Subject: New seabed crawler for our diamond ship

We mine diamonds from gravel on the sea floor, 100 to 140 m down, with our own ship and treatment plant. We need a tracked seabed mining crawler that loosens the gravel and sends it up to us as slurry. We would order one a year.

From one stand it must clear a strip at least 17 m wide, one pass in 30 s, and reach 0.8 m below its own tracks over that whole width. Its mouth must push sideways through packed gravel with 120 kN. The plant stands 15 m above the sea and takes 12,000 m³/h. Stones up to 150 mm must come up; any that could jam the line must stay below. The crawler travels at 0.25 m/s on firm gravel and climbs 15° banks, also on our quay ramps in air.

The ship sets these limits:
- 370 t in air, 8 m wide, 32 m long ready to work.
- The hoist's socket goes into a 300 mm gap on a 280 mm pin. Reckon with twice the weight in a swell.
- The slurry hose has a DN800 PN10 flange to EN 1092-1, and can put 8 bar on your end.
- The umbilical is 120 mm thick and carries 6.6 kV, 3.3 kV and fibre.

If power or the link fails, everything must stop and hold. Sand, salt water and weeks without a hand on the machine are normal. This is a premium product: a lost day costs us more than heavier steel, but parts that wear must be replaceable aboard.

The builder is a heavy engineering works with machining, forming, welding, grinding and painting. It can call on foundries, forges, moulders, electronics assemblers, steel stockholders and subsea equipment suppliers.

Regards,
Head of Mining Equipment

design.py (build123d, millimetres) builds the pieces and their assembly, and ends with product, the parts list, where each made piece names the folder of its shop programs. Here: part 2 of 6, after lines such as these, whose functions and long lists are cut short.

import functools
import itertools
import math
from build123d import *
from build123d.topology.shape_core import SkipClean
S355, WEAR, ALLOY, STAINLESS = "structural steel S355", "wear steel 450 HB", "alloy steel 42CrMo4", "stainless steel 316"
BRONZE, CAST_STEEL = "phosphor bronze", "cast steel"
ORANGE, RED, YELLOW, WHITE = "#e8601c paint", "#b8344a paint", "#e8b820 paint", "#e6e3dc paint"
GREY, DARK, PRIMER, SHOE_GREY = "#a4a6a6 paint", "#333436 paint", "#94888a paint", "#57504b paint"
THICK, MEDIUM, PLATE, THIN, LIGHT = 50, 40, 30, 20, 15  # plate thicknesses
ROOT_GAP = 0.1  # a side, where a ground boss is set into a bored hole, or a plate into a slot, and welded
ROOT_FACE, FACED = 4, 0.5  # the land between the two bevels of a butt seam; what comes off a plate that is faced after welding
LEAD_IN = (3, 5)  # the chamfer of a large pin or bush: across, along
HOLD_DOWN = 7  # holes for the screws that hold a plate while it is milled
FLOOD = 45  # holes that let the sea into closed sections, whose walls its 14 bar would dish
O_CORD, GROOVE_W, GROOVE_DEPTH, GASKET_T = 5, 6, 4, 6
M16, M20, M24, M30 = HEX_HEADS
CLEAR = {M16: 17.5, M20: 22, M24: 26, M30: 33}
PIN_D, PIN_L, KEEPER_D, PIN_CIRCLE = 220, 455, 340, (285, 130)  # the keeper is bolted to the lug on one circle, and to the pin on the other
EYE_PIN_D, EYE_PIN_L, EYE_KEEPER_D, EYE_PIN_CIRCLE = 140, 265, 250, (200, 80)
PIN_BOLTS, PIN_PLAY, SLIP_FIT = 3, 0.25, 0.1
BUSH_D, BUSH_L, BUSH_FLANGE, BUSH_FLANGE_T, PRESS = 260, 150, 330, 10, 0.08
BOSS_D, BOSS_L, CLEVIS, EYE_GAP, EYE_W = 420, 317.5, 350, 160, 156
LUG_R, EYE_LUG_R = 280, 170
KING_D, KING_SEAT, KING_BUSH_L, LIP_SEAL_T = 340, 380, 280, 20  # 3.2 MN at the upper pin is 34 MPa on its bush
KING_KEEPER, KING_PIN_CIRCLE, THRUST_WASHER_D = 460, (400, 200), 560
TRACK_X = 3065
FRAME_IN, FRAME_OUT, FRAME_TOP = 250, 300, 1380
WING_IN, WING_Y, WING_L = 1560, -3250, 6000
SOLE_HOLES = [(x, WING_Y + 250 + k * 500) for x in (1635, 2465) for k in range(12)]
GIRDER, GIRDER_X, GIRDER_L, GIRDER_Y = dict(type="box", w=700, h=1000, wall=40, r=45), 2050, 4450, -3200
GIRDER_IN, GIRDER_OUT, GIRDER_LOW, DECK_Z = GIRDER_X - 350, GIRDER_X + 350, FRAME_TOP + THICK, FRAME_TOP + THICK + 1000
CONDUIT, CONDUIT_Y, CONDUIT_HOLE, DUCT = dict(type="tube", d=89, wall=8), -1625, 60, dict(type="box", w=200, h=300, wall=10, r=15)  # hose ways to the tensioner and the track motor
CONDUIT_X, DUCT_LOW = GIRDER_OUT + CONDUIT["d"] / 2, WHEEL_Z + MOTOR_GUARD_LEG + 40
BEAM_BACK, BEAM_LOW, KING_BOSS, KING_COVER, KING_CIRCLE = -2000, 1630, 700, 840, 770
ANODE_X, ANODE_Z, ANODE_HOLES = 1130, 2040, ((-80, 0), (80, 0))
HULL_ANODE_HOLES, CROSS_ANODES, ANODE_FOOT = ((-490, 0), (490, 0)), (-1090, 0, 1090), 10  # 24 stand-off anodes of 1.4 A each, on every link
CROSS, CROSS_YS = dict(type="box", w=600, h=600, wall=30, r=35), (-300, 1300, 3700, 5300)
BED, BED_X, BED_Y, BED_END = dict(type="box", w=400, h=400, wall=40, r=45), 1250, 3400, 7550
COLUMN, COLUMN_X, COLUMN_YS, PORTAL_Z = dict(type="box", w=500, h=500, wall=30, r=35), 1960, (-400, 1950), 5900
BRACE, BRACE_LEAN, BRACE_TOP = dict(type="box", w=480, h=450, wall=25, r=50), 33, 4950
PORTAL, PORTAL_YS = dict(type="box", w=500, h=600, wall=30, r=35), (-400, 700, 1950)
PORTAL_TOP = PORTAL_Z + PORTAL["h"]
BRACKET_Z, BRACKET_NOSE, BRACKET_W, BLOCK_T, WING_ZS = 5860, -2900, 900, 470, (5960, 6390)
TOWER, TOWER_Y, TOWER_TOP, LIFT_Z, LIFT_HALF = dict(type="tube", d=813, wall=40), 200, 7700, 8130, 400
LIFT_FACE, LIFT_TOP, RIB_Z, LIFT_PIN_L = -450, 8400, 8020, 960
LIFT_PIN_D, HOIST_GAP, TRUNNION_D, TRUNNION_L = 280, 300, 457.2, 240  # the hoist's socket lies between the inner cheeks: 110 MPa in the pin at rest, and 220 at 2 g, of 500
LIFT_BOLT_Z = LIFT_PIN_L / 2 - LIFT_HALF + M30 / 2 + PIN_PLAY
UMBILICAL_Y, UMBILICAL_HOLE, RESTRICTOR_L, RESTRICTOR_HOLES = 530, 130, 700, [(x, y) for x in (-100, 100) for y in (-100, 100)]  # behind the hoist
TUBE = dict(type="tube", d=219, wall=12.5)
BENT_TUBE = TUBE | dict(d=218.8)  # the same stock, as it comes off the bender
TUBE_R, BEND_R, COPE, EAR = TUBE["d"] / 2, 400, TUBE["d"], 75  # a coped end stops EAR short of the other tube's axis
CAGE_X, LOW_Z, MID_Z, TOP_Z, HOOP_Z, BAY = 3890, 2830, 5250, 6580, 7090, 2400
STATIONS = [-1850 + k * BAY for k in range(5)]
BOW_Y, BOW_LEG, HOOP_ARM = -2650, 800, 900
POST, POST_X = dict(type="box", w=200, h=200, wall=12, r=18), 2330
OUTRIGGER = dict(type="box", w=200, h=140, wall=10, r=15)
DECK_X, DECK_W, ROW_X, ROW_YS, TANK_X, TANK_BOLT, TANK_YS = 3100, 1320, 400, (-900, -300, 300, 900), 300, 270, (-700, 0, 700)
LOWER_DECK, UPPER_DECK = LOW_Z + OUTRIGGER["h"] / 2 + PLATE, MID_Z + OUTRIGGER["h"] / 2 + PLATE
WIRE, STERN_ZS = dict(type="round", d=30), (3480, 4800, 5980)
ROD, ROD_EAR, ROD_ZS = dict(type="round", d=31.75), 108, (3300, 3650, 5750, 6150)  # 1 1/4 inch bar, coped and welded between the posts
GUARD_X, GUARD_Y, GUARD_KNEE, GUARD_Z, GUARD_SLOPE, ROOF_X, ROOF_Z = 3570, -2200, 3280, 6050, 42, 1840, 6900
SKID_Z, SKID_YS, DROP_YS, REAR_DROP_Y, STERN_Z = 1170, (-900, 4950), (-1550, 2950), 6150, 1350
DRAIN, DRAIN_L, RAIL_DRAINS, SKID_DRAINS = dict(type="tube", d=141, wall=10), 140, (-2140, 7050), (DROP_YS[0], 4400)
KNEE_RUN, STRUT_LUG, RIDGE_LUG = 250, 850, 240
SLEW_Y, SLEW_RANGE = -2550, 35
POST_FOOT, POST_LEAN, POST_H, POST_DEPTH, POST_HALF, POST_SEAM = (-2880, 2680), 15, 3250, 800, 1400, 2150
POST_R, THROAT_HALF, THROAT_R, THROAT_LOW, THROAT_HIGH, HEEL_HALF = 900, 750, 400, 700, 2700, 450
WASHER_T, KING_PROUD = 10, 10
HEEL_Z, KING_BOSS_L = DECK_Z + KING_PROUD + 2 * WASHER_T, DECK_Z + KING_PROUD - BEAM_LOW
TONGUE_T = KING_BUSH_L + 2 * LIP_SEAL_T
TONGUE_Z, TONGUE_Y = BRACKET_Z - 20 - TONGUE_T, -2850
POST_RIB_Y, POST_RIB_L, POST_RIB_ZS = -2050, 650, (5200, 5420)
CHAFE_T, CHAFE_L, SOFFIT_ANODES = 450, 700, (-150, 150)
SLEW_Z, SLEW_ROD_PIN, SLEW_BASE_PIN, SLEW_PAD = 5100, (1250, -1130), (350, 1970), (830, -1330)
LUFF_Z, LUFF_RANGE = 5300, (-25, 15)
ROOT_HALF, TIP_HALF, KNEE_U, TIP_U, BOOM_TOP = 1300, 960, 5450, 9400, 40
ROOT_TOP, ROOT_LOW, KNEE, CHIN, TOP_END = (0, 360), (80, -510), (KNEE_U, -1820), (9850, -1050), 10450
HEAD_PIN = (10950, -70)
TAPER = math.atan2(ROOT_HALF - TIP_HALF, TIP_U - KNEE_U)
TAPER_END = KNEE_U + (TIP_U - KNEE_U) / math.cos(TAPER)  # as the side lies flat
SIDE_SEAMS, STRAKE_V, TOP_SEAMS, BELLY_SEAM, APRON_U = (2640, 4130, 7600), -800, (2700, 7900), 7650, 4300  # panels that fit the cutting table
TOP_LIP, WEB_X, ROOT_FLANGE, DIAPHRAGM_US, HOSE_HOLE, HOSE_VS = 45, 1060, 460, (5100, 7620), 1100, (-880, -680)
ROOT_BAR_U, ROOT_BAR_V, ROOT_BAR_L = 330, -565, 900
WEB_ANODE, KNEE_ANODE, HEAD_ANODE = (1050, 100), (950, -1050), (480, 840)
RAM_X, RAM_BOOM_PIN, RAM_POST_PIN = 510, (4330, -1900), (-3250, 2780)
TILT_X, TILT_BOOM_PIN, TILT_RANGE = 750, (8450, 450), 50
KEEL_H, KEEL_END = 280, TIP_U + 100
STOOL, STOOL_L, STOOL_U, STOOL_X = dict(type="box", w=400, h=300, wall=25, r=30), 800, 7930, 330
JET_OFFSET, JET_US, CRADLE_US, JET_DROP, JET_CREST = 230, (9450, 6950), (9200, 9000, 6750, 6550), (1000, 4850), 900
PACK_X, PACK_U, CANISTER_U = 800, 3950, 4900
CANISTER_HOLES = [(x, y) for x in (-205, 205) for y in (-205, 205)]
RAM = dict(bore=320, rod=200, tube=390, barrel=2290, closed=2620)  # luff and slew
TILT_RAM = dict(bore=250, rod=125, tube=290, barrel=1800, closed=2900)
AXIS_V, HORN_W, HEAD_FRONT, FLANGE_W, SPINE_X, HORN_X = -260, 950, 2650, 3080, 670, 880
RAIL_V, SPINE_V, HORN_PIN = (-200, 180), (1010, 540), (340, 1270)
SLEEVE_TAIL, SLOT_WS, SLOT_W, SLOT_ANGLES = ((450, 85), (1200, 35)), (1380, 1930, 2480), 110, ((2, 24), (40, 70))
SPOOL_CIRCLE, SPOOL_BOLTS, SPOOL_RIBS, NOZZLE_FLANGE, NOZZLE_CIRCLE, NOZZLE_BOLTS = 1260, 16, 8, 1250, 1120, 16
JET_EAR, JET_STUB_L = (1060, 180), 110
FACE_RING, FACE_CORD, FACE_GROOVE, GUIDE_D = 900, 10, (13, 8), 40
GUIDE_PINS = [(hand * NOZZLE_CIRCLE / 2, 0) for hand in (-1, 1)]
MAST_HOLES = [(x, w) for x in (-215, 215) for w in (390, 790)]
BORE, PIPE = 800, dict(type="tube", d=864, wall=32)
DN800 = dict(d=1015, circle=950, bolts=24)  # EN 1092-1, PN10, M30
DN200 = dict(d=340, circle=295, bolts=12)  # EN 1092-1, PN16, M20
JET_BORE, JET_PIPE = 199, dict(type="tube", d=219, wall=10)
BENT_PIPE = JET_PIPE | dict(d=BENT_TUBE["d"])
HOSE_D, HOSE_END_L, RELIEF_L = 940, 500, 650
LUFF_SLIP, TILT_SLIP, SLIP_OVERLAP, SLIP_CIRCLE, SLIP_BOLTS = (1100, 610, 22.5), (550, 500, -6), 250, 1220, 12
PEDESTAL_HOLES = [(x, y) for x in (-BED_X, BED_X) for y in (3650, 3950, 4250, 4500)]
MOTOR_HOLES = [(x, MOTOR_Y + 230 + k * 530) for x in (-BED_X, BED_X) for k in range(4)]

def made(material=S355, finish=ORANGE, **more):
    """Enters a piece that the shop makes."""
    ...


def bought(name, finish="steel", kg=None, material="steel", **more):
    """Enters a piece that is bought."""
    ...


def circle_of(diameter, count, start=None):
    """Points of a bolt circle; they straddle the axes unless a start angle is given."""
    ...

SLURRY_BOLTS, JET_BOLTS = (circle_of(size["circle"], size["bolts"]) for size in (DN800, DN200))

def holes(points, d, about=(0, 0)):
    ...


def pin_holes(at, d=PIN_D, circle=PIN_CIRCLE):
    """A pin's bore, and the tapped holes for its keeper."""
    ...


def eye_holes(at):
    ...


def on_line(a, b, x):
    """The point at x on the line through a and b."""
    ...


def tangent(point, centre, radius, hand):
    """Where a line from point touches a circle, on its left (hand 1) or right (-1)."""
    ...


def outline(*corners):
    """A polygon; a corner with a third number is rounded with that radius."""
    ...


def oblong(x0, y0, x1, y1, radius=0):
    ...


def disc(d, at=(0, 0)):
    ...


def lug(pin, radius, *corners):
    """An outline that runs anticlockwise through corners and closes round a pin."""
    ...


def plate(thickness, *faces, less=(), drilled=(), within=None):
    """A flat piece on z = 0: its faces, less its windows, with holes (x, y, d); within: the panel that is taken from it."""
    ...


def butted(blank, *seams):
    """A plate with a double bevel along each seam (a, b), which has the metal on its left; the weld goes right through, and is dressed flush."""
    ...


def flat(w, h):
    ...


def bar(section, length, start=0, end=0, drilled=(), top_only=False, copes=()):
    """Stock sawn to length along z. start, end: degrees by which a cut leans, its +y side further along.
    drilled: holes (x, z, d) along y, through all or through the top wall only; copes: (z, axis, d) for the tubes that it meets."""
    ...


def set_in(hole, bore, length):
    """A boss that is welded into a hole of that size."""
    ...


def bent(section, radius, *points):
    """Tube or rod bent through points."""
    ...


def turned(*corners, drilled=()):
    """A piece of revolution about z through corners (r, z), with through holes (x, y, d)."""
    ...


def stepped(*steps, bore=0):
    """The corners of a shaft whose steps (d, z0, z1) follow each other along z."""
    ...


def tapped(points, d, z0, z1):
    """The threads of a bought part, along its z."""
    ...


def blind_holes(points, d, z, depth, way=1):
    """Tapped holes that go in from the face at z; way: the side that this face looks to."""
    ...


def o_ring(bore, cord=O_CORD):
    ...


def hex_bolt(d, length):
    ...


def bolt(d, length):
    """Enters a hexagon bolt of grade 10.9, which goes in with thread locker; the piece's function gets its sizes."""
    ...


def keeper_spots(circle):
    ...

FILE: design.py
@made()
def make_girder_cap():
    return plate(PLATE, oblong(-GIRDER["w"] / 2, 0, GIRDER["w"] / 2, GIRDER["h"], GIRDER["r"]), drilled=[(0, GIRDER["h"] / 2, 300)])


@made()
def make_girder_sole():
    return bar(flat(940, THICK), WING_L, drilled=holes(SOLE_HOLES, CLEAR[M30], (-GIRDER_X, -WING_Y)) + [(CONDUIT_X - GIRDER_X, CONDUIT_Y - WING_Y, CONDUIT_HOLE)])


@made()
def make_beam_face():
    shape = outline((0, BEAM_LOW), (GIRDER_IN - 30, BEAM_LOW, 40), (GIRDER_IN - 30, GIRDER_LOW), (GIRDER_OUT, GIRDER_LOW), (GIRDER_OUT, DECK_Z), (0, DECK_Z))
    return plate(THICK, shape, less=[oblong(1870, 1830, 2070, 2170, 99)], drilled=holes(ANODE_HOLES, M20, (ANODE_X, ANODE_Z)))


@made()
def make_beam_flange(notch=KING_BOSS):
    drilled = [*holes([p for p in circle_of(KING_CIRCLE, 4) if p[0] > 0], M20, (0, SLEW_Y)), *((x, BEAM_BACK - 130, FLOOD) for x in (250, 1100)),
               *holes([(x, y) for x in (100, 900) for y in (-470, 470)], HOLD_DOWN, (0, SLEW_Y))]
    return plate(THICK, oblong(0, GIRDER_Y, GIRDER_IN, BEAM_BACK), less=[disc(notch, (0, SLEW_Y))], drilled=drilled)


@made()
def make_beam_web():
    return bar(flat(THICK, DECK_Z - BEAM_LOW - 2 * THICK), 2 * GIRDER_IN)


@made()
def make_beam_rib():
    return bar(flat(THICK, DECK_Z - BEAM_LOW - 2 * THICK), BEAM_BACK - THICK - GIRDER_Y)


@made()
def make_king_boss():  # through both flanges of the beam
    return set_in(KING_BOSS, KING_D, KING_BOSS_L)


@made()
def make_king_cover():
    """It is the lower pin's keeper."""
    return plate(PLATE, disc(KING_COVER), drilled=[(0, 0, M16), *holes([*circle_of(KING_CIRCLE, 4), *keeper_spots(KING_PIN_CIRCLE)[PIN_BOLTS:]], CLEAR[M20])])


@made(BRONZE, "bronze")
def make_thrust_washer():
    return plate(WASHER_T, disc(THRUST_WASHER_D), drilled=[(0, 0, KING_D + 1)])


@made(STAINLESS, "steel")
def make_thrust_plate():  # the bronze washer runs on it
    return plate(WASHER_T, disc(THRUST_WASHER_D), drilled=[(0, 0, KING_D + 1)])


def flood_holes(length, inset):
    return [(0, z, FLOOD) for z in (inset, length - inset)]


@made()
def make_cross_member():
    anodes = [(0, GIRDER_IN + x + hole[0], M20) for x in CROSS_ANODES for hole in HULL_ANODE_HOLES]
    return bar(CROSS, 2 * GIRDER_IN, drilled=[*flood_holes(2 * GIRDER_IN, 330), *anodes], top_only=True)


@made()
def make_bed_beam():
    return bar(BED, BED_END - BED_Y, drilled=[(0, y - BED_Y, M30) for x, y in PEDESTAL_HOLES + MOTOR_HOLES if x > 0], top_only=True)


TAIL_HALF, TAIL_ANODES = POST_X + POST["w"] / 2 + 30, (-1800, -600, 600, 1800)


@made()
def make_tail_beam():
    return bar(BED, 2 * TAIL_HALF, drilled=[(0, TAIL_HALF + x + hole[0], M20) for x in TAIL_ANODES for hole in HULL_ANODE_HOLES], top_only=True)


@made()
def make_column():
    return bar(COLUMN, PORTAL_Z - DECK_Z, drilled=flood_holes(PORTAL_Z - DECK_Z, 80), top_only=True)


BRACE_L = (BRACE_TOP - DECK_Z) / math.cos(math.radians(BRACE_LEAN))
BRACE_REACH = BRACE_L * math.sin(math.radians(BRACE_LEAN))


@made()
def make_brace():
    return bar(BRACE, BRACE_L, BRACE_LEAN, BRACE_LEAN - 90, drilled=flood_holes(BRACE_L, 600), top_only=True)


@made()
def make_step():
    return plate(LIGHT, outline((-190, 0), (-190, -200, 30), (190, -200, 30), (190, 0)), less=[oblong(-140, y - 15, 140, y + 15, 14) for y in (-55, -105, -155)])


@made()
def make_step_gusset():
    return plate(LIGHT, outline((0, 0), (-190, 0), (-190, -25), (-140 * math.tan(math.radians(BRACE_LEAN)), -140)))


@made(finish=YELLOW)
def make_harness_eye():
    return plate(THIN, lug((0, 70), 55, (-100, 0), (100, 0)), drilled=[(0, 70, 50)])


PORTAL_L = COLUMN_YS[1] - COLUMN_YS[0] + COLUMN["h"]


@made()
def make_portal_side():
    return bar(PORTAL, PORTAL_L)


@made()
def make_portal_cap():
    return plate(THIN, oblong(-PORTAL["w"] / 2, 0, PORTAL["w"] / 2, PORTAL["h"], PORTAL["r"]), drilled=[(0, PORTAL["h"] / 2, 40)])


@made()
def make_portal_beam():
    length = 2 * COLUMN_X - PORTAL["w"]
    return bar(PORTAL, length, drilled=flood_holes(length, 150), top_only=True)


PORTAL_FACE = PORTAL_YS[0] - PORTAL["w"] / 2


@made()
def make_king_cheek():
    shape = outline((BRACKET_NOSE, BRACKET_Z), (-1900, BRACKET_Z), (-1500, PORTAL_Z + 40), (PORTAL_FACE, PORTAL_Z + 40), (PORTAL_FACE, PORTAL_TOP - 40), (-2000, PORTAL_TOP - 40), (BRACKET_NOSE, BRACKET_Z + BLOCK_T))
    return plate(THICK, shape, less=[oblong(-1500, 6080, -950, 6320, 110)])


BLOCK_FACE = Pos(0, BLOCK_T / 2, SLEW_Y - BRACKET_NOSE) * Rot(-90, 0, 0)


@made()
def make_king_block():
    with BuildPart() as block:
        add(bar(flat(BRACKET_W, BLOCK_T), 2 * (SLEW_Y - BRACKET_NOSE)))
        with Locations(BLOCK_FACE):
            Hole(KING_D / 2)
            with Locations(*keeper_spots(KING_PIN_CIRCLE)[:PIN_BOLTS]):
                Hole(M20 / 2, 55)
    return block.part


@made()
def make_king_face():
    return plate(PLATE, oblong(-BRACKET_W / 2 - THICK, BRACKET_Z, BRACKET_W / 2 + THICK, BRACKET_Z + BLOCK_T))


@made()
def make_king_wing():
    return plate(THICK, outline((BRACKET_W / 2 + THICK, PORTAL_FACE), (BRACKET_W / 2 + THICK, -2000), (BRACKET_W / 2 + 150, -2000), (1650, PORTAL_FACE - 100), (1650, PORTAL_FACE)))


ANCHOR_HALF, ANCHOR_YS = 750, (SLEW_BASE_PIN[1] - 120, SLEW_BASE_PIN[1] + 360)
BULKHEAD_Y = PORTAL_YS[2] + PORTAL["w"] / 2 - PORTAL["r"] - THICK / 2


@made()
def make_anchor_hanger():
    low, front = SLEW_Z - 170, PORTAL_YS[1] - 200
    return plate(THICK, outline((ANCHOR_YS[0], low), (ANCHOR_YS[1], low), (ANCHOR_YS[1], SLEW_Z + 300), (PORTAL_YS[2] + 200, PORTAL_Z), (front, PORTAL_Z), (front, PORTAL_Z - 100), (ANCHOR_YS[0], SLEW_Z + 200, 150)))


@made()
def make_anchor_bulkhead():  # closes the hangers to a channel, and takes the cylinders' 1.08 MN of side load up to the portal at 14 MPa
    return plate(THICK, oblong(-ANCHOR_HALF, SLEW_Z + EYE_GAP / 2 + THICK, ANCHOR_HALF, PORTAL_Z))


@made()
def make_anchor_web():
    return bar(flat(PLATE, EYE_GAP), 2 * ANCHOR_HALF)


@made()
def make_anchor_lug():
    x, y = SLEW_BASE_PIN
    eyes = oblong(-x - EYE_LUG_R, y - EYE_LUG_R, x + EYE_LUG_R, ANCHOR_YS[1], EYE_LUG_R)
    return plate(THICK, oblong(-ANCHOR_HALF, ANCHOR_YS[0], ANCHOR_HALF, ANCHOR_YS[1]), eyes, drilled=[*eye_holes((-x, y)), *eye_holes((x, y))])


@bought("aluminium-zinc-indium hull anode, 6 kg, two 22 holes", "#b9bcbe plastic", 6, "aluminium")
def make_anode():
    with BuildPart() as anode:
        with BuildSketch():
            SlotOverall(340, 150)
        extrude(amount=60, taper=15)
        with Locations(*((x, y, 60) for x, y in ANODE_HOLES)):
            CounterBoreHole(CLEAR[M20] / 2, 26, 30)
    return anode.part


@bought("aluminium-zinc-indium stand-off anode, 21 kg on a steel core, two 22 holes at 980", "#b9bcbe plastic", 26, "aluminium")
def make_hull_anode():
    with BuildPart() as anode:
        with BuildSketch(Plane.XY.offset(60)):
            RectangleRounded(870, 105, 20)
        extrude(amount=90, taper=5)
        with BuildSketch(Plane.XZ):  # the cranked ends of the core
            add(outline((420, 100), (440, 100), (440, 0), (530, 0), (530, ANODE_FOOT), (450, ANODE_FOOT), (450, 110), (420, 110)))
            mirror(about=Plane.YZ)
        extrude(amount=30, both=True)
        with Locations(*HULL_ANODE_HOLES):
            Hole(CLEAR[M20] / 2)
    return anode.part


@bolt(M20, 40)
def make_anode_bolt(d, length):
    return hex_bolt(d, length)


@bolt(M20, 60)
def make_fitting_bolt(d, length):
    return hex_bolt(d, length)


@bolt(M20, 50)
def make_short_bolt(d, length):
    return hex_bolt(d, length)


@made()
def make_earth_boss():
    return plate(THICK, disc(90), drilled=[(0, 0, M20)])


EARTH_LUG_T, EARTH_LUG_L = 6, 130


@bought("tinned copper cable lug, 185 mm2, for M20", "steel", 0.25, "copper")
def make_earth_lug():
    with BuildPart() as terminal:
        add(plate(EARTH_LUG_T, oblong(-20, -70, 20, 22, 5), drilled=[(0, 0, CLEAR[M20])]))
        with BuildSketch(Plane.XZ.offset(55)):
            add(disc(28, (0, 13)))
        extrude(amount=EARTH_LUG_L - 55)
    return terminal.part


# ---- Lifting tower
@made()
def make_tower_foot():
    return plate(THICK, oblong(-740, PORTAL_FACE + 60, 740, PORTAL_YS[1] + 180), drilled=[(0, TOWER_Y, 400)])


@made()
def make_tower():
    return bar(TOWER, TOWER_TOP - PORTAL_TOP - 2 * THICK)


@made()
def make_tower_gusset():
    r, h = TOWER["d"] / 2, TOWER_TOP - PORTAL_TOP - 2 * THICK
    return plate(PLATE, outline((r, 0), (r + 450, 0), (r + 450, 60), (r + 120, 750), (r + 200, h), (r, h)))


@made()
def make_tower_ring():
    return plate(THICK, disc(1360), drilled=[(0, 0, 400), (0, UMBILICAL_Y, UMBILICAL_HOLE), *holes(RESTRICTOR_HOLES, M20, (0, UMBILICAL_Y))])


def lift_cheek(front):
    return plate(THICK, outline((front, TOWER_TOP), (480, TOWER_TOP), (480, 8150), (150, LIFT_TOP, 100), (front, LIFT_TOP)), drilled=[(0, LIFT_Z, LIFT_PIN_D)])


@made()
def make_lift_cheek():
    return lift_cheek(LIFT_FACE)


@made()
def make_inner_cheek():  # two on each side of the hoist's socket; they stand across the tower's wall
    return lift_cheek(LIFT_FACE + PLATE)


@made()
def make_lift_face():
    return plate(PLATE, oblong(THICK - LIFT_HALF, TOWER_TOP, LIFT_HALF - THICK, LIFT_TOP))


@made()
def make_lift_rib():
    return plate(PLATE, disc(1360), within=oblong(-700, -700, 700, 0), less=[oblong(-LIFT_HALF, LIFT_FACE, LIFT_HALF, 0), oblong(-700, -250, 700, 10)])


@made()
def make_lift_web():
    return plate(PLATE, oblong(LIFT_FACE - 200, 0, LIFT_FACE, RIB_Z - TOWER_TOP))


@made(finish=GREY)
def make_trunnion():
    """It guides the pin in, and takes no sling; a bolt through its top keeps the pin."""
    return bar(dict(type="tube", d=TRUNNION_D, wall=(TRUNNION_D - LIFT_PIN_D) / 2), TRUNNION_L, drilled=[(0, LIFT_BOLT_Z, M30)], top_only=True)


@made(ALLOY, "steel")
def make_lift_pin():
    r, (across, along) = (LIFT_PIN_D - PIN_PLAY) / 2, LEAD_IN
    return turned((0, 0), (r - across, 0), (r, along), (r, LIFT_PIN_L), (0, LIFT_PIN_L))


@bolt(M30, 150)
def make_lift_bolt(d, length):
    return hex_bolt(d, length)


@bought("armour termination with polyurethane bend restrictor for a 120 umbilical, 150 kN", "yellow plastic", 60)
def make_bend_restrictor():
    with BuildPart() as unit:
        add(plate(PLATE, oblong(-130, -130, 130, 130, 25), drilled=holes(RESTRICTOR_HOLES, CLEAR[M20])))
        add(turned((0, PLATE), (100, PLATE), (100, 250), (70, RESTRICTOR_L), (0, RESTRICTOR_L)))
        Hole(61)
    return unit.part


TOWER_HOOP = WIRE, 180, (-480, 0, RIB_Z + PLATE), (-480, 0, LIFT_TOP + 250), (0, 0, LIFT_TOP + 250), (0, 0, LIFT_TOP)


@made()
def make_tower_hoop():
    """Takes the tag line that steadies the crawler on its way over the side."""
    return bent(*TOWER_HOOP)


# ---- Cage
COPED_X, COPED_Y = (1, 0, 0), (0, 1, 0)
RAIL_FROM, RAIL_TO = STATIONS[0] + BOW_LEG, STATIONS[-1] - BOW_LEG
FRONT_BOW = (0, STATIONS[0] - EAR, MID_Z), (0, BOW_Y, MID_Z), (0, BOW_Y, LOW_Z), (0, RAIL_FROM, LOW_Z)
REAR_BOW = (0, RAIL_TO, LOW_Z), (0, STATIONS[-1], LOW_Z), (0, STATIONS[-1], TOP_Z), (0, RAIL_TO, TOP_Z)
HOOP_LEG = (0, 0, LOW_Z + EAR), (0, 0, HOOP_Z), (-HOOP_ARM, 0, HOOP_Z)
STERN_GUARD = (0, 0, LOW_Z - EAR), (0, 0, STERN_Z), (-HOOP_ARM, 0, STERN_Z)


def coped(length, end=True):
    """Cage tube between the axes of two others, which run along its x; a plain end reaches all the way."""
    return bar(TUBE, length - EAR * (1 + end), copes=[(z, COPED_X, COPE) for z in (-EAR, length - EAR)[:1 + end]])


@made()
def make_front_bow():
    with BuildPart() as bow:
        add(bent(BENT_TUBE, BEND_R, *FRONT_BOW))
        with Locations((0, STATIONS[0], MID_Z)):
            Cylinder(COPE / 2, 2 * COPE, mode=Mode.SUBTRACT)
    return bow.part


@made()
def make_rear_bow():
    return bent(BENT_TUBE, BEND_R, *REAR_BOW)


@made()
def make_hoop_leg():
    with BuildPart() as leg:
        add(bent(BENT_TUBE, BEND_R, *HOOP_LEG))
        with Locations(Plane((0, 0, LOW_Z), z_dir=COPED_Y)):
            Cylinder(COPE / 2, 2 * COPE, mode=Mode.SUBTRACT)
    return leg.part


@made()
def make_hoop_top():
    return bar(TUBE, 2 * (CAGE_X - HOOP_ARM))


@made()
def make_low_rail():
    return bar(TUBE, (RAIL_TO - RAIL_FROM) / 2)


@made()
def make_mid_rail():
    return coped(2 * BAY, end=False)


@made()
def make_lower_post():
    return coped(MID_Z - LOW_Z)


@made()
def make_upper_post():
    return coped(TOP_Z - MID_Z)


@made()
def make_stern_rail():
    return bar(TUBE, 2 * POST_X - POST["w"])


@made()
def make_corner_rail():
    return coped(CAGE_X - POST_X - POST["w"] / 2, end=False)


@made()
def make_guard_rod():
    return bar(ROD, BAY - 2 * ROD_EAR, copes=[(z, COPED_Y, COPE) for z in (-ROD_EAR, BAY - ROD_EAR)])


@made()
def make_drain_stub():
    return bar(DRAIN, DRAIN_L + TUBE_R - EAR, copes=[(-EAR, COPED_X, COPE)])


@made()
def make_shelf_knee():
    return bar(flat(60, 60), KNEE_RUN * math.sqrt(2), 45, -45)


@made()
def make_deck_post():
    return bar(POST, TOP_Z + 100 - DECK_Z)


@made()
def make_deck_stub():
    return bar(POST, LOW_Z + 100 - DECK_Z)


@made()
def make_stringer():
    return bar(POST, BAY - POST["w"])


@made()
def make_shelf_post():
    rise = GUARD_Z - MID_Z + 130
    return bar(POST, rise - EAR, copes=[(rise, COPED_X, COPE)])


@made()
def make_shelf_bar():
    reach = GUARD_X - POST_X - POST["w"] / 2
    return bar(OUTRIGGER, reach - EAR, drilled=[(0, 100, FLOOD)], top_only=True, copes=[(reach, COPED_Y, COPE)])


@made()
def make_deck_prop():
    return bar(OUTRIGGER, MID_Z - OUTRIGGER["h"] / 2 - LOWER_DECK, drilled=[(0, 60, FLOOD)], top_only=True)


@made()
def make_shelf_stringer():
    return bar(POST, STATIONS[1] - GUARD_Y - POST["w"])


@made()
def make_outrigger():
    reach = CAGE_X - POST_X - POST["w"] / 2
    return bar(OUTRIGGER, reach - EAR, drilled=[(0, 100, FLOOD)], top_only=True, copes=[(reach, COPED_X, COPE)])


@made(finish="#3c4a3c paint")
def make_deck():
    slots = [oblong(x - 20, y - 130, x + 20, y + 130, 19) for x in (-560, -250, -110, 170, 280) for y in (-1000, -600, -200, 200, 600, 1000)]
    rows = [(hand * ROW_X, y) for hand in (-1, 1) for y in ROW_YS] + [(TANK_X + hand * TANK_BOLT, y) for hand in (-1, 1) for y in TANK_YS]
    half_w, half_l = DECK_W / 2, BAY / 2
    return plate(PLATE, oblong(-half_w, -half_l, half_w, half_l), less=slots, drilled=holes(rows, M24))


GUARD_FOOT = (GIRDER_OUT, GUARD_KNEE - (GUARD_X - GIRDER_OUT) * math.tan(math.radians(GUARD_SLOPE)))
GUARD_TOP = GUARD_Z + 230
ROOF_SLOPE = math.degrees(math.atan2(ROOF_Z - GUARD_TOP, GUARD_X - ROOF_X))


@made()
def make_guard_strut():
    return bar(TUBE, math.dist(GUARD_FOOT, (GUARD_X, GUARD_KNEE)), GUARD_SLOPE, (GUARD_SLOPE - 90) / 2)


@made()
def make_guard_post():
    return bar(TUBE, GUARD_TOP - GUARD_KNEE, (90 - GUARD_SLOPE) / 2, (ROOF_SLOPE - 90) / 2)


@made()
def make_guard_rafter():
    return bar(TUBE, math.dist((GUARD_X, GUARD_TOP), (ROOF_X, ROOF_Z)), (90 - ROOF_SLOPE) / 2, -ROOF_SLOPE / 2)


@made()
def make_guard_ridge():
    return bar(TUBE, 2 * ROOF_X, ROOF_SLOPE / 2, -ROOF_SLOPE / 2)


@made()
def make_guard_beam():
    return coped(GUARD_X - BRACKET_W / 2 - THICK, end=False)


@made()
def make_drop_post():
    return coped(LOW_Z - SKID_Z)


@made()
def make_skid_rail():
    return bar(TUBE, SKID_YS[1] - SKID_YS[0])


SKID_BENDS = (0, SKID_YS[0], 0), (0, DROP_YS[0] - 250, 0), (TRACK_X + FRAME_OUT + 135 - CAGE_X, DROP_YS[0] - 640, 0)


@made()
def make_skid_nose():
    return bent(BENT_TUBE, BEND_R, *SKID_BENDS)


@made()
def make_tube_cap():
    return plate(THIN, disc(TUBE["d"]), drilled=[(0, 0, 25)])


@made()
def make_stern_guard():
    with BuildPart() as guard:
        add(bent(BENT_TUBE, BEND_R, *STERN_GUARD))
        with Locations(Plane((0, 0, LOW_Z), z_dir=COPED_Y)):
            Cylinder(COPE / 2, 2 * COPE, mode=Mode.SUBTRACT)
    return guard.part


STAY_TUBE, STAY_RUN = dict(type="tube", d=168, wall=10), 950


@made()
def make_stern_stay():
    return bar(STAY_TUBE, STAY_RUN * math.sqrt(2), 45, -45)


@made()
def make_camera_pad():
    return plate(THICK, oblong(-60, -60, 60, 60), drilled=[(0, 0, M20)])


# ---- Slew post
POST_SIN, POST_COS, POST_TAN = (f(math.radians(POST_LEAN)) for f in (math.sin, math.cos, math.tan))


def on_post(y, z):
    """A point of the side view as (t, s)."""
    y, z = y - POST_FOOT[0], z - POST_FOOT[1]
    return y * POST_COS - z * POST_SIN, y * POST_SIN + z * POST_COS


def post_face_y(z, t=0):
    return POST_FOOT[0] + (z - POST_FOOT[1]) * POST_TAN + t / POST_COS


def rolled_corner(x0, x1, s0, s1, outer):
    """Plate rolled to an L: along x on s0, round a corner of that outer radius, and up on x1."""
    with BuildPart() as wrapper:
        with BuildSketch():
            add(outline((x0, s0), (x1, s0, outer), (x1, s1), (x1 - THICK, s1), (x1 - THICK, s0 + THICK, outer - THICK), (x0, s0 + THICK)))
        extrude(amount=POST_DEPTH)
    return wrapper.part


POST_WRAPPER = HEEL_HALF, POST_HALF, 0, POST_SEAM, POST_R
THROAT_WRAPPER = 0, THROAT_HALF + THICK, THROAT_LOW - THICK, THROAT_HIGH, THROAT_R + THICK


@made()
def make_post_wrapper():
    return rolled_corner(*POST_WRAPPER)


@made()
def make_throat_wrapper():
    return rolled_corner(*THROAT_WRAPPER)


@made()
def make_post_face():
    outer, inner, low, high = POST_HALF - THICK - ROOT_GAP, THROAT_HALF + THICK + ROOT_GAP, THROAT_LOW - THICK - ROOT_GAP, THROAT_HIGH + THICK
    return plate(THICK, outline((0, THICK + ROOT_GAP), (outer, THICK + ROOT_GAP, POST_R - THICK), (outer, high), (inner, high), (inner, low, THROAT_R + THICK), (0, low)))


@made()
def make_lintel_face():
    return plate(THICK, oblong(THICK - POST_HALF, THROAT_HIGH + THICK, POST_HALF - THICK, POST_H - THICK))


@made()
def make_lintel_soffit():
    half = THROAT_HALF + THICK
    return bar(flat(POST_DEPTH, THICK), 2 * half, drilled=[(t, half + hole[0], M20) for t in SOFFIT_ANODES for hole in HULL_ANODE_HOLES])


@made()
def make_chafe_tube():  # the suction hose lies on it, clear of the throat's edges
    return bar(TUBE, CHAFE_L)


@made()
def make_post_rib():
    return bar(flat(MEDIUM, MEDIUM), POST_RIB_L)


@made()
def make_lintel_top():
    length = 2 * (POST_HALF - THICK)
    return bar(flat(POST_DEPTH, THICK), length, drilled=flood_holes(length, 350))


LUFF_ON_POST = on_post(SLEW_Y, LUFF_Z)


@made()
def make_post_cheek():
    return plate(THICK, lug(LUFF_ON_POST, LUG_R, (0, POST_SEAM), (POST_DEPTH, POST_SEAM), (POST_DEPTH, POST_H), (0, POST_H), (0, POST_H - 200)), drilled=pin_holes(LUFF_ON_POST))


@made()
def make_luff_lug():
    return plate(THICK, lug(LUFF_ON_POST, LUG_R, (0, POST_SEAM), (0, POST_H - 200)), drilled=[(*LUFF_ON_POST, PIN_D)])


@made()
def make_post_ram_lug():
    pin = on_post(*RAM_POST_PIN)
    return plate(THICK, lug(pin, EYE_LUG_R, (0, 70), (0, 640)), drilled=eye_holes(pin))


HEEL_DEPTH, HEEL_TOP = POST_DEPTH - 2 * THICK, 250
HEEL_L = HEEL_TOP + (POST_FOOT[1] - HEEL_Z - POST_DEPTH / 2 * POST_SIN) / POST_COS


@made()
def make_post_heel():
    """The block over the lower king pin: its underside is level."""
    with BuildPart() as heel:
        add(bar(flat(2 * HEEL_HALF, HEEL_DEPTH), HEEL_L, POST_LEAN))
        with Locations(Plane.XY.rotated((POST_LEAN, 0, 0)).location * Pos(0, SLEW_Y - post_face_y(HEEL_Z, POST_DEPTH / 2))):
            Hole(KING_SEAT / 2)
        with Locations(*((hand * (HEEL_HALF - 70), 0) for hand in (-1, 1))):
            Hole(FLOOD / 2)
    return heel.part


TONGUE_L = post_face_y(TONGUE_Z + TONGUE_T / 2) - TONGUE_Y


@made()
def make_post_tongue():
    return bar(flat(BRACKET_W - 100, TONGUE_T), TONGUE_L, 0, POST_LEAN, drilled=[(0, SLEW_Y - TONGUE_Y, KING_SEAT)])


@made()
def make_slew_pad():
    return bar(flat(POST_HALF - SLEW_PAD[0], 300), SLEW_PAD[1] - post_face_y(SLEW_Z, POST_DEPTH), POST_LEAN)


@made()
def make_slew_lug():
    return plate(THICK, lug(SLEW_ROD_PIN, EYE_LUG_R, SLEW_PAD, (POST_HALF, SLEW_PAD[1])), drilled=eye_holes(SLEW_ROD_PIN))

# ---- Cylinders: the pin lies along y, the rod points to +x, the valve block stands on +z
def cylinder_eye(way):
    with BuildPart() as eye:
        with BuildSketch(Plane.XZ):
            add(disc(270))
            add(oblong(0, -110, way * 200, 110))
            Circle(EYE_PIN_D / 2, mode=Mode.SUBTRACT)
        extrude(amount=EYE_W / 2, both=True)
    return eye.part


def cylinder_barrel(bore, rod, tube, barrel, closed):
    r, block, seat = tube / 2, 1.3 * tube, bore / 2 + 10
    with BuildPart() as part:
        with BuildSketch():
            add(outline((200, 0), (200, r - 40), (240, r), (barrel - 380, r), (barrel - 370, r + 12), (barrel - 15, r + 12), (barrel, r - 3), (barrel, rod / 2 + 0.1),
                        (barrel - 110, rod / 2 + 0.1), (barrel - 110, bore / 2), (255, bore / 2), (255, 0)))
        revolve(axis=Axis.X)
        add(cylinder_eye(1))
        with BuildSketch(Plane.XY.offset(seat)):  # counterbalance valve block
            add(oblong(330, -0.45 * tube, 330 + block, 0.45 * tube, 8))
        extrude(amount=0.55 * tube)
        with BuildSketch(Plane.XY.offset(seat + 0.55 * tube)):
            add(oblong(330 + 0.55 * block, -70, 330 + 0.9 * block, 70, 8))
            with Locations(*((330 + x * block, y) for x in (0.15, 0.35) for y in (-50, 50))):
                RegularPolygon(22, 6)
        extrude(amount=30)
        with BuildSketch(Plane.XY.offset(seat + 0.55 * tube + 30)):  # the bolts of the valve's cover
            with Locations(*((330 + x * block, y) for x in (0.63, 0.82) for y in (-42, 42))):
                RegularPolygon(17, 6)
        extrude(amount=12)
        with BuildSketch(Plane.XY.offset(seat + 0.55 * tube)):  # sunk plugs and screws
            with Locations(*((330 + x * block, y * tube) for x in (0.06, 0.47, 0.94) for y in (-0.37, 0.37))):
                Circle(13)
        extrude(amount=-15, mode=Mode.SUBTRACT)
        with BuildSketch(Plane.XY.offset(seat + 0.25 * tube)):  # port blocks
            add(oblong(330 + 0.65 * block, -0.6 * tube, 330 + 0.85 * block, 0.6 * tube, 6))
        extrude(amount=0.2 * tube)
        with BuildSketch(Plane.YZ.offset(330 + block)):  # stroke sensor tube
            add(disc(0.3 * tube, (-0.15 * tube, r + 0.2 * tube)))
        extrude(amount=0.3 * barrel)
        add(bent(dict(type="round", d=42), 50, (320 + block, 0.22 * tube, r + 70), (barrel - 250, 0.22 * tube, r + 70), (barrel - 250, 0.22 * tube, r - 20)))
    return part.part


def cylinder_rod(bore, rod, tube, barrel, closed):
    tail = 260 - closed
    with BuildPart() as part:
        with BuildSketch():
            add(outline((tail, 0), (-200, 0), (-200, rod / 2 + 12), (-290, rod / 2 + 12), (-290, rod / 2), (tail + 130, rod / 2), (tail + 130, bore / 2 - 0.1), (tail, bore / 2 - 0.1)))
        revolve(axis=Axis.X)
        add(cylinder_eye(-1))
    return part.part


RAM_NAME = "subsea hydraulic cylinder 320/200 x 1770, 250 bar, maintenance-free spherical eyes for 140 pins, counterbalance valves and stroke sensor"
TILT_RAM_NAME = "subsea hydraulic cylinder 250/125 x 850, 250 bar, maintenance-free spherical eyes for 140 pins, counterbalance valves and stroke sensor"


@bought(RAM_NAME, WHITE, 1150)
def make_ram_barrel():
    return cylinder_barrel(**RAM)


@bought(RAM_NAME, "chrome", 720)
def make_ram_rod():
    return cylinder_rod(**RAM)


@bought(TILT_RAM_NAME, WHITE, 580)
def make_tilt_barrel():
    return cylinder_barrel(**TILT_RAM)


@bought(TILT_RAM_NAME, "chrome", 370)
def make_tilt_rod():
    return cylinder_rod(**TILT_RAM)


# ---- Boom
KNEE_TOP = (KNEE_U, BOOM_TOP)
APRON_END, FLANGE_END, TIP_LOW = on_line(ROOT_LOW, KNEE, APRON_U), on_line(ROOT_LOW, KNEE, 400), on_line(KNEE, CHIN, TIP_U)
BEAK = on_line(CHIN, tangent(CHIN, HEAD_PIN, LUG_R, -1), 10750)


def half_width(u):
    return ROOT_HALF - (min(max(u, KNEE_U), TIP_U) - KNEE_U) * math.tan(TAPER)


LAND_IN = (MEDIUM + ROOT_FACE) / 2  # where the side bends, the lands of its seams still meet
STRAKE_U, FORE_END = KNEE_U + round(LAND_IN * math.tan(TAPER), 1), TAPER_END + round((MEDIUM - LAND_IN) * math.tan(TAPER) - 0.05, 1)


@functools.cache
def boom_side():
    """The side from the luff pin to the end of the taper, as it lies flat."""
    with BuildSketch() as sketch:
        add(outline(ROOT_LOW, KNEE, on_line(KNEE, (TAPER_END, TIP_LOW[1]), FORE_END), (FORE_END, BOOM_TOP), KNEE_TOP, ROOT_TOP, (-250, 160), (-250, -160)))
        add(disc(600))
        for window in (oblong(500, -400, 1050, 170, 170), outline((1450, -620, 170), (2100, -760, 170), (2100, 60, 170), (1450, 100, 170)),
                       outline((2950, -790, 170), (4020, -920, 250), (4020, -370, 250), (2950, -430, 170)),
                       outline((5270, -1440, 420), (7350, -950, 170), (7350, -480, 170), (5270, -450, 380)),
                       outline((7940, -900, 160), (9040, -720, 160), (9040, -310, 160), (7940, -300, 160)), disc(BOSS_D)):
            add(window, mode=Mode.SUBTRACT)
    return sketch.sketch


def side_panel(u0, u1, v0=-2000, v1=500):
    """Each panel is bevelled where it meets the next one ahead, and the lower strake also along its top."""
    seams = [((u1, v0), (u1, v1)), ((u1, v1), (u0, v1))]
    return butted(plate(MEDIUM, boom_side(), within=oblong(u0, v0, u1, v1)), *seams[:1 + (v1 == STRAKE_V)])


@made()
def make_root_side():
    return side_panel(-300, SIDE_SEAMS[0])


@made()
def make_waist_side():
    return side_panel(SIDE_SEAMS[0], SIDE_SEAMS[1])


@made()
def make_knee_side():
    return side_panel(SIDE_SEAMS[1], KNEE_U)


@made()
def make_upper_strake():
    return side_panel(STRAKE_U, SIDE_SEAMS[2], v0=STRAKE_V)


@made()
def make_lower_strake():
    return side_panel(STRAKE_U, SIDE_SEAMS[2], v1=STRAKE_V)


@made()
def make_fore_side():
    return side_panel(SIDE_SEAMS[2], FORE_END)


@made()
def make_root_bar():
    return bar(flat(TOP_LIP, THIN), ROOT_BAR_L)


@made()
def make_tip_side():
    shape = lug(HEAD_PIN, LUG_R, (TOP_END, BOOM_TOP), (TIP_U, BOOM_TOP), TIP_LOW, CHIN)
    return plate(THICK, shape, less=[outline((9500, -760, 170), (10580, -170, 25), (9500, -120, 170))], drilled=pin_holes(HEAD_PIN))


@made()
def make_tip_lug():
    return plate(THICK, lug(HEAD_PIN, LUG_R, (TOP_END, BOOM_TOP), (CHIN[0], BOOM_TOP), CHIN), drilled=[(*HEAD_PIN, PIN_D)])


def root_shape(u0, u1):
    return outline(on_line(ROOT_LOW, KNEE, u0), on_line(ROOT_LOW, KNEE, u1), on_line(ROOT_TOP, KNEE_TOP, u1), on_line(ROOT_TOP, KNEE_TOP, u0))


@made()
def make_root_doubler():
    return plate(THIN, root_shape(400, 2300))


@made()
def make_root_web():
    shape = outline(ROOT_LOW, on_line(ROOT_LOW, KNEE, SIDE_SEAMS[0]), on_line(ROOT_TOP, KNEE_TOP, SIDE_SEAMS[0]), ROOT_TOP, (-250, 160), (-250, -160))
    return plate(MEDIUM, shape, disc(600), less=[disc(BOSS_D), disc(450, (1700, -300))], drilled=holes(HULL_ANODE_HOLES, M20, WEB_ANODE))


def along(a, b, u):
    """How far u lies along the sloping line from a to b."""
    return math.dist(a, on_line(a, b, u))


def cross_seam(s):
    """The front edge of a top or belly plate."""
    return (2 * ROOT_HALF, s), (-10, s)


@made()
def make_root_top():
    edge, end = ROOT_HALF + TOP_LIP, along(ROOT_TOP, KNEE_TOP, TOP_SEAMS[0])
    shape = outline((WEB_X - MEDIUM - 10, 0), (edge, 0), (edge, end), (0, end), (0, 1000), (WEB_X - MEDIUM - 10, 1000, 400))
    return butted(plate(PLATE, shape, less=[oblong(-450, 1500, 450, 2300, 250)]), cross_seam(end))


@made()
def make_waist_top():
    edge, start, end = ROOT_HALF + TOP_LIP, along(ROOT_TOP, KNEE_TOP, TOP_SEAMS[0]), along(ROOT_TOP, KNEE_TOP, KNEE_U) - 1
    pack = [(PACK_X, along(ROOT_TOP, KNEE_TOP, PACK_U) + y, M24) for y in ROW_YS[1:3]]
    drilled = [*pack, (JET_DROP[0], along(ROOT_TOP, KNEE_TOP, JET_DROP[1]), COPE + 4.5)]
    return butted(plate(PLATE, oblong(0, start, edge, end), less=[oblong(-330, 3100, 330, 4300, 250)], drilled=drilled), cross_seam(end))


@made()
def make_knee_top():
    shape = outline((0, KNEE_U), (ROOT_HALF + TOP_LIP, KNEE_U), (half_width(TOP_SEAMS[1]) + TOP_LIP, TOP_SEAMS[1]), (0, TOP_SEAMS[1]))
    return butted(plate(PLATE, shape, less=[oblong(-700, 5900, 700, 7300, 300)]), cross_seam(TOP_SEAMS[1]))


@made()
def make_tip_top():
    shape = outline((0, TOP_SEAMS[1]), (half_width(TOP_SEAMS[1]) + TOP_LIP, TOP_SEAMS[1]), (TIP_HALF + TOP_LIP, TIP_U), (TIP_HALF + TOP_LIP, TOP_END), (480, TOP_END), (480, 9900, 400), (0, 9900))
    return plate(PLATE, shape, less=[oblong(-480, 8350, 480, 9500, 300)])


def belly(u0, u1, window):
    s = lambda u: along(KNEE, CHIN, u)
    edge = [(half_width(u) + 15, s(u)) for u in (u0, TIP_U, u1) if u0 <= u <= u1]
    return plate(MEDIUM, outline((0, s(u0)), *edge, (0, s(u1))), less=[window])


@made()
def make_knee_belly():
    return butted(belly(KNEE_U, BELLY_SEAM, oblong(-560, 650, 560, 1950, 350)), cross_seam(along(KNEE, CHIN, BELLY_SEAM)))


@made()
def make_tip_belly():
    return belly(BELLY_SEAM, CHIN[0], oblong(-560, 2550, 560, 3950, 350))


@made()
def make_beak():
    length = math.dist(CHIN, BEAK)
    return plate(MEDIUM, oblong(-TIP_HALF - 15, 0, TIP_HALF + 15, length), less=[oblong(-495, 170, 495, 2 * length, 490)])


APRON_L = math.dist(APRON_END, KNEE)


@made()
def make_apron():
    return plate(THICK, oblong(-ROOT_HALF - 15, 0, ROOT_HALF + 15, APRON_L), drilled=holes(CANISTER_HOLES, M20, (0, along(APRON_END, KNEE, CANISTER_U))))


@made()
def make_lip_gusset():
    return plate(LIGHT, outline((0, 0), (TOP_LIP, 0), (TOP_LIP, 30), (LIGHT, 170), (0, 170)))


@made()
def make_root_flange():
    return bar(flat(ROOT_FLANGE, MEDIUM), math.dist(FLANGE_END, APRON_END))


@made()
def make_knee_diaphragm():
    u = DIAPHRAGM_US[0]
    shape = oblong(0, on_line(ROOT_LOW, KNEE, u)[1], ROOT_HALF - MEDIUM, on_line(ROOT_TOP, KNEE_TOP, u + MEDIUM)[1])
    drilled = [*holes([p for p in circle_of(SLIP_CIRCLE, SLIP_BOLTS) if p[0] > 0], M24, (0, HOSE_VS[0])), *holes([p[::-1] for p in HULL_ANODE_HOLES], M20, KNEE_ANODE)]
    return plate(MEDIUM, shape, less=[disc(HOSE_HOLE, (0, HOSE_VS[0])), disc(300, (880, -300))], drilled=drilled)


@made()
def make_fore_diaphragm():
    u = DIAPHRAGM_US[1] + MEDIUM
    half = half_width(u) - MEDIUM / math.cos(TAPER) - ROOT_GAP
    return plate(MEDIUM, oblong(-half, on_line(KNEE, CHIN, u)[1], half, BOOM_TOP), less=[disc(HOSE_HOLE, (0, HOSE_VS[1])), disc(200, (820, -450)), disc(200, (-820, -450))])


def under_apron(u):
    return u, on_line(APRON_END, KNEE, u)[1] - THICK * APRON_L / (KNEE_U - APRON_U)


@made()
def make_boom_ram_lug():
    return plate(THICK, lug(RAM_BOOM_PIN, EYE_LUG_R, under_apron(5250), under_apron(APRON_U + 10)), drilled=eye_holes(RAM_BOOM_PIN))


@made()
def make_tilt_lug():
    u, foot = TILT_BOOM_PIN[0], BOOM_TOP + PLATE
    return plate(THICK, lug(TILT_BOOM_PIN, EYE_LUG_R, (u - 310, foot), (u + 190, foot)), drilled=eye_holes(TILT_BOOM_PIN))


@made()
def make_tilt_keel():  # under each tilt lug
    return bar(flat(THICK, KEEL_H), KEEL_END - DIAPHRAGM_US[1] - MEDIUM)


@made()
def make_compensator_stool():
    return bar(STOOL, STOOL_L, drilled=[(0, STOOL_L / 2 + y, M24) for y in ROW_YS[1:3]], top_only=True)


def jet_point(u):
    """The jet pipe's axis beside the tapering side, as (x, -u, v)."""
    return ROOT_HALF + JET_OFFSET / math.cos(TAPER) - (u - KNEE_U) * math.tan(TAPER), -u, 0


@made()
def make_jet_pipe():
    return bar(JET_PIPE, math.dist(jet_point(JET_US[0]), jet_point(JET_US[1])) - 2 * PLATE)


JET_START = Vector(jet_point(JET_US[1])) + Vector(math.sin(TAPER), math.cos(TAPER), 0) * (GASKET_T + PLATE)
JET_BENDS = [tuple(JET_START), jet_point(6350), (JET_DROP[0], -JET_DROP[1], JET_CREST), (JET_DROP[0], -JET_DROP[1], -20)]


@made()
def make_jet_elbow():
    return bent(BENT_PIPE, BEND_R, *JET_BENDS)


@made()
def make_jet_flange():
    return plate(PLATE, disc(DN200["d"]), drilled=[(0, 0, JET_BORE), *holes(JET_BOLTS, CLEAR[M20])])


@made()
def make_elbow_flange():
    return plate(PLATE, disc(DN200["d"]), drilled=[(0, 0, JET_BORE), *holes(JET_BOLTS, M20)])


@bought("steel-cored full-face rubber gasket, DN200 PN16", "black rubber", 1)
def make_jet_gasket():
    return plate(GASKET_T, disc(DN200["d"]), drilled=[(0, 0, 220), *holes(JET_BOLTS, CLEAR[M20])])


@made()
def make_jet_cradle():
    return plate(THIN, outline((0, -330), (90, -330), (JET_OFFSET + 140, -130), (JET_OFFSET + 140, -20), (0, -20)), less=[disc(COPE, (JET_OFFSET, 0))])


@made()
def make_jet_clamp():
    strap = outline((JET_OFFSET - 140, -20), (JET_OFFSET + 140, -20), (JET_OFFSET + 140, 140, 100), (JET_OFFSET - 140, 140, 100))
    return plate(THIN, strap, less=[disc(COPE, (JET_OFFSET, 0)), oblong(JET_OFFSET - COPE / 2, -30, JET_OFFSET + COPE / 2, 0)])


PACK_GUARD = 1100, 620, 520  # long, wide, high


@made()
def make_pack_guard_side():
    length, width, height = PACK_GUARD
    return plate(THIN, oblong(-length / 2, 0, length / 2, height), less=[oblong(x - 115, z - 65, x + 115, z + 65, 15) for x in range(-390, 391, 260) for z in (100, 260, 420)])


@made()
def make_pack_guard_skin():
    """Behind the side, whose webs stand on it as ribs."""
    return plate(10, oblong(-PACK_GUARD[0] / 2, 0, PACK_GUARD[0] / 2, PACK_GUARD[2]))


@made()
def make_pack_guard_bar():
    return bar(flat(100, THIN), PACK_GUARD[1] + 4 * THIN)


# ---- Head
HORN = (HORN_W, 1030), (860, 1130), (170, 1560, 160), (170, 560), (250, 380), (100, 0)


@made()
def make_outer_horn():
    shape = outline((100, RAIL_V[0]), (HORN_W, RAIL_V[0]), *HORN)
    return plate(THICK, shape, disc(520), less=[oblong(420, 480, 720, 880, 45), disc(BOSS_D)], drilled=eye_holes(HORN_PIN))


@made()
def make_inner_horn():
    return plate(THICK, outline((100, AXIS_V), (HORN_W, AXIS_V), *HORN), disc(518), less=[disc(BOSS_D)], drilled=[(*HORN_PIN, EYE_PIN_D)])


@made()
def make_horn_front():
    return bar(flat(EYE_GAP, PLATE), 1030 - RAIL_V[1])


@made()
def make_horn_back():
    return bar(flat(EYE_GAP, PLATE), 300)


@made()
def make_spine():
    shape = outline((HORN_W, AXIS_V), (HEAD_FRONT, AXIS_V), (HEAD_FRONT, SPINE_V[1]), (HORN_W, SPINE_V[0]))
    return plate(PLATE, shape, less=[oblong(2470, 260, 2590, 430, 25)])


@made()
def make_rail_side():
    return plate(THICK, oblong(HORN_W, RAIL_V[0], HEAD_FRONT, RAIL_V[1]), less=[oblong(1100, -90, 2000, 100, 90)])


@made()
def make_rail_top():
    return bar(flat(EYE_GAP, PLATE), HEAD_FRONT - HORN_W + PLATE)


@made()
def make_rail_bottom():
    return plate(PLATE, oblong(SPINE_X, 300, HORN_X - THICK, HEAD_FRONT), less=[oblong(TILT_X - 35, w, TILT_X + 35, w + 600, 34) for w in (1000, 1850)])


SPINE_TOP = (HORN_W, SPINE_V[0]), (HEAD_FRONT - 15, on_line((HORN_W, SPINE_V[0]), (HEAD_FRONT, SPINE_V[1]), HEAD_FRONT - 15)[1])


@made()
def make_head_top():
    return plate(PLATE, oblong(PLATE - SPINE_X, 10, SPINE_X - PLATE, math.dist(*SPINE_TOP) + 15.5), less=[oblong(-350, 500, 350, 1300, 200)],
                 drilled=[(hand * HEAD_ANODE[0], HEAD_ANODE[1] + hole[0], M20) for hand in (-1, 1) for hole in HULL_ANODE_HOLES])


@made()
def make_mast_deck():
    return plate(PLATE, oblong(THICK - SPINE_X, 260, SPINE_X - THICK, HORN_W), drilled=[*holes(MAST_HOLES, M24), (0, 590, 100)])


@made()
def make_head_back():
    return plate(PLATE, oblong(THICK - SPINE_X, 330, SPINE_X - THICK, SPINE_V[0] - PLATE), less=[oblong(-400, 480, 400, 820, 120)])


@made()
def make_head_front():
    high = SPINE_V[1] - AXIS_V
    shape = outline((HORN_X, RAIL_V[0] - AXIS_V), (HORN_X, RAIL_V[1] - AXIS_V), (SPINE_X, RAIL_V[1] - AXIS_V + 100), (SPINE_X, high), (-SPINE_X, high),
                    (-SPINE_X, RAIL_V[1] - AXIS_V + 100), (-HORN_X, RAIL_V[1] - AXIS_V), (-HORN_X, RAIL_V[0] - AXIS_V))
    return plate(THICK, shape, disc(1390), drilled=[(0, 0, DN800["d"] + 45), *holes(circle_of(SPOOL_CIRCLE, SPOOL_BOLTS), M30)])


def sleeve_half():
    """A rolled quarter shell about z, from x = 0 underneath (at -y) to y = 0 (at +x); z is w."""
    (w0, a0), (w1, a1) = SLEEVE_TAIL
    wall = lambda angle, z0, z1, over=0: Plane.XZ.rotated((0, 0, angle - 90)) * oblong(SPINE_X - PLATE - over, z0, SPINE_X + over, z1)
    bands = [w0, w1, *(w + way * SLOT_W / 2 for w in SLOT_WS for way in (-1, 1)), HEAD_FRONT]
    section = Face(Wire.make_polygon([*((0, -SPINE_X, w) for w in bands), *((0, PLATE - SPINE_X, w) for w in reversed(bands))]))
    with BuildPart() as shell, SkipClean():
        revolve(section, Axis.Z, 90, clean=False)
        revolve(wall(-1, w0 - 1, w1, 5), Axis.Z, a1 + 1, clean=False, mode=Mode.SUBTRACT)
        wedge = outline((0, 0), *((2 * SPINE_X * math.sin(math.radians(a)), -2 * SPINE_X * math.cos(math.radians(a))) for a in (a1 - 70, a1))) - disc(SPINE_X)
        add(Solid.extrude_linear_with_rotation((Pos(0, 0, w1) * wedge).face(), (0, 0, w1), (0, 0, w0 - w1), a1 - a0), clean=False, mode=Mode.SUBTRACT)
        for w, (start, end) in itertools.product(SLOT_WS, SLOT_ANGLES):
            revolve(wall(start, w - SLOT_W / 2, w + SLOT_W / 2, 5), Axis.Z, end - start, clean=False, mode=Mode.SUBTRACT)
    return shell.part


@made()
def make_left_sleeve():
    return sleeve_half()


@made()
def make_right_sleeve():
    with BuildPart() as shell:
        add(sleeve_half().mirror(Plane.YZ), clean=False)
    return shell.part


# ---- Spool on the head's front; its own z runs forward from the head's front plate
SPOOL_L = FLANGE_W - HEAD_FRONT - THICK
RIB_EDGE = (720, THICK + 60), (600, SPOOL_L - THICK)


@made()
def make_spool_back():
    bolts = [*holes(circle_of(SPOOL_CIRCLE, SPOOL_BOLTS), CLEAR[M30]), *holes(SLURRY_BOLTS, M30)]
    return plate(THICK, disc(1490), lug(JET_EAR, 190, (620, 400), (680, -280)), drilled=[(0, 0, BORE), (*JET_EAR, JET_BORE), *holes(JET_BOLTS, M20, JET_EAR), *bolts])


@made(inside=GREY)
def make_spool_pipe():
    return bar(PIPE, SPOOL_L - 2 * THICK)


@made()
def make_spool_rib():
    r = PIPE["d"] / 2
    return plate(PLATE, outline((r, THICK), (RIB_EDGE[0][0], THICK), *RIB_EDGE, (r, SPOOL_L - THICK)))


NOZZLE_HOLES = holes(circle_of(NOZZLE_CIRCLE, NOZZLE_BOLTS), CLEAR[M30])
FACE_T = THICK - FACED


@made(finish="#9a9590 paint")
def make_spool_face():
    ear, (width, depth) = (-650, -300), FACE_GROOVE
    with BuildPart() as face:
        add(plate(FACE_T, disc(NOZZLE_FLANGE), lug(ear, 120, (-400, -470), (-610, -60)),
                  drilled=[(0, 0, BORE), (*ear, 130), *NOZZLE_HOLES, *holes(GUIDE_PINS, GUIDE_D), *holes(circle_of(1000, 4, 22.5), HOLD_DOWN)]))
        with BuildSketch(Plane.XY.offset(FACE_T)):
            Circle((FACE_RING + width) / 2)
            Circle((FACE_RING - width) / 2, mode=Mode.SUBTRACT)
        extrude(amount=-depth, mode=Mode.SUBTRACT)
    return face.part


FACE_RING_BORE = FACE_RING - FACE_GROOVE[0] - 1


@bought(f"ORING {FACE_RING_BORE}x{FACE_CORD}", "black rubber", material="rubber NBR")
def make_face_ring():
    """The nozzle's flange squeezes it."""
    return o_ring(FACE_RING_BORE, FACE_CORD)


@made(ALLOY, "steel")
def make_guide_pin():
    """Two of them lead the nozzle on, and take its shear and twist."""
    r = (GUIDE_D + PRESS) / 2
    return turned((0, -45), (r - 1, -45), (r, -42), (r, 55), (8, 110), (0, 110))


@made()
def make_jet_stub():
    return bar(JET_PIPE, JET_STUB_L)


@bought("DN800 PN10 end fitting of the steel-ringed rubber suction hose, with moulded sealing face", "black rubber", 420)
def make_hose_end():
    return turned(*stepped((DN800["d"], 0, THICK), (860, THICK, 200), (890, 200, HOSE_END_L), bore=BORE), drilled=holes(SLURRY_BOLTS, CLEAR[M30]))


def slip_length(stroke):
    return THICK + stroke + SLIP_OVERLAP


def slip_barrel(stroke, hole):
    end = slip_length(stroke)
    corners = (BORE / 2, 0), (DN800["d"] / 2, 0), (DN800["d"] / 2, THICK), (440, THICK), (440, end - 120), (480, end - 120), (480, end), (421, end), (421, THICK), (BORE / 2, THICK)
    with BuildPart() as barrel:
        add(turned(*corners))
        add(blind_holes(SLURRY_BOLTS, hole, THICK, THICK), mode=Mode.SUBTRACT)
    return barrel.part


def slip_sleeve(stroke):
    """As it stands when pushed right in; the suction draws it that way, and so keeps the hose taut."""
    end = slip_length(stroke)
    return turned(*stepped((841.6, THICK + 2, end + 2), (DN800["d"], end + 2, end + 2 + THICK), bore=BORE), drilled=holes(SLURRY_BOLTS, M30))


def sleeve_face(stroke):
    return slip_length(stroke) + 2 + THICK


LUFF_JOINT, TILT_JOINT = (f"DN800 PN10 telescopic slip joint for slurry, {slip[0]} stroke, hard-faced sleeve with scraper and packing" for slip in (LUFF_SLIP, TILT_SLIP))
SLIP_FOOT = (100, 140)  # the flange by which the long joint hangs on the knee diaphragm


@bought(LUFF_JOINT, "black paint", 1100, threads=tapped(SLURRY_BOLTS, M30, 0, THICK))
def make_luff_slip_barrel():
    with BuildPart() as barrel:
        add(slip_barrel(LUFF_SLIP[0], M30))
        add(turned(*stepped((SLIP_CIRCLE + 100, *SLIP_FOOT), bore=870), drilled=holes(circle_of(SLIP_CIRCLE, SLIP_BOLTS), CLEAR[M24])))
    return barrel.part
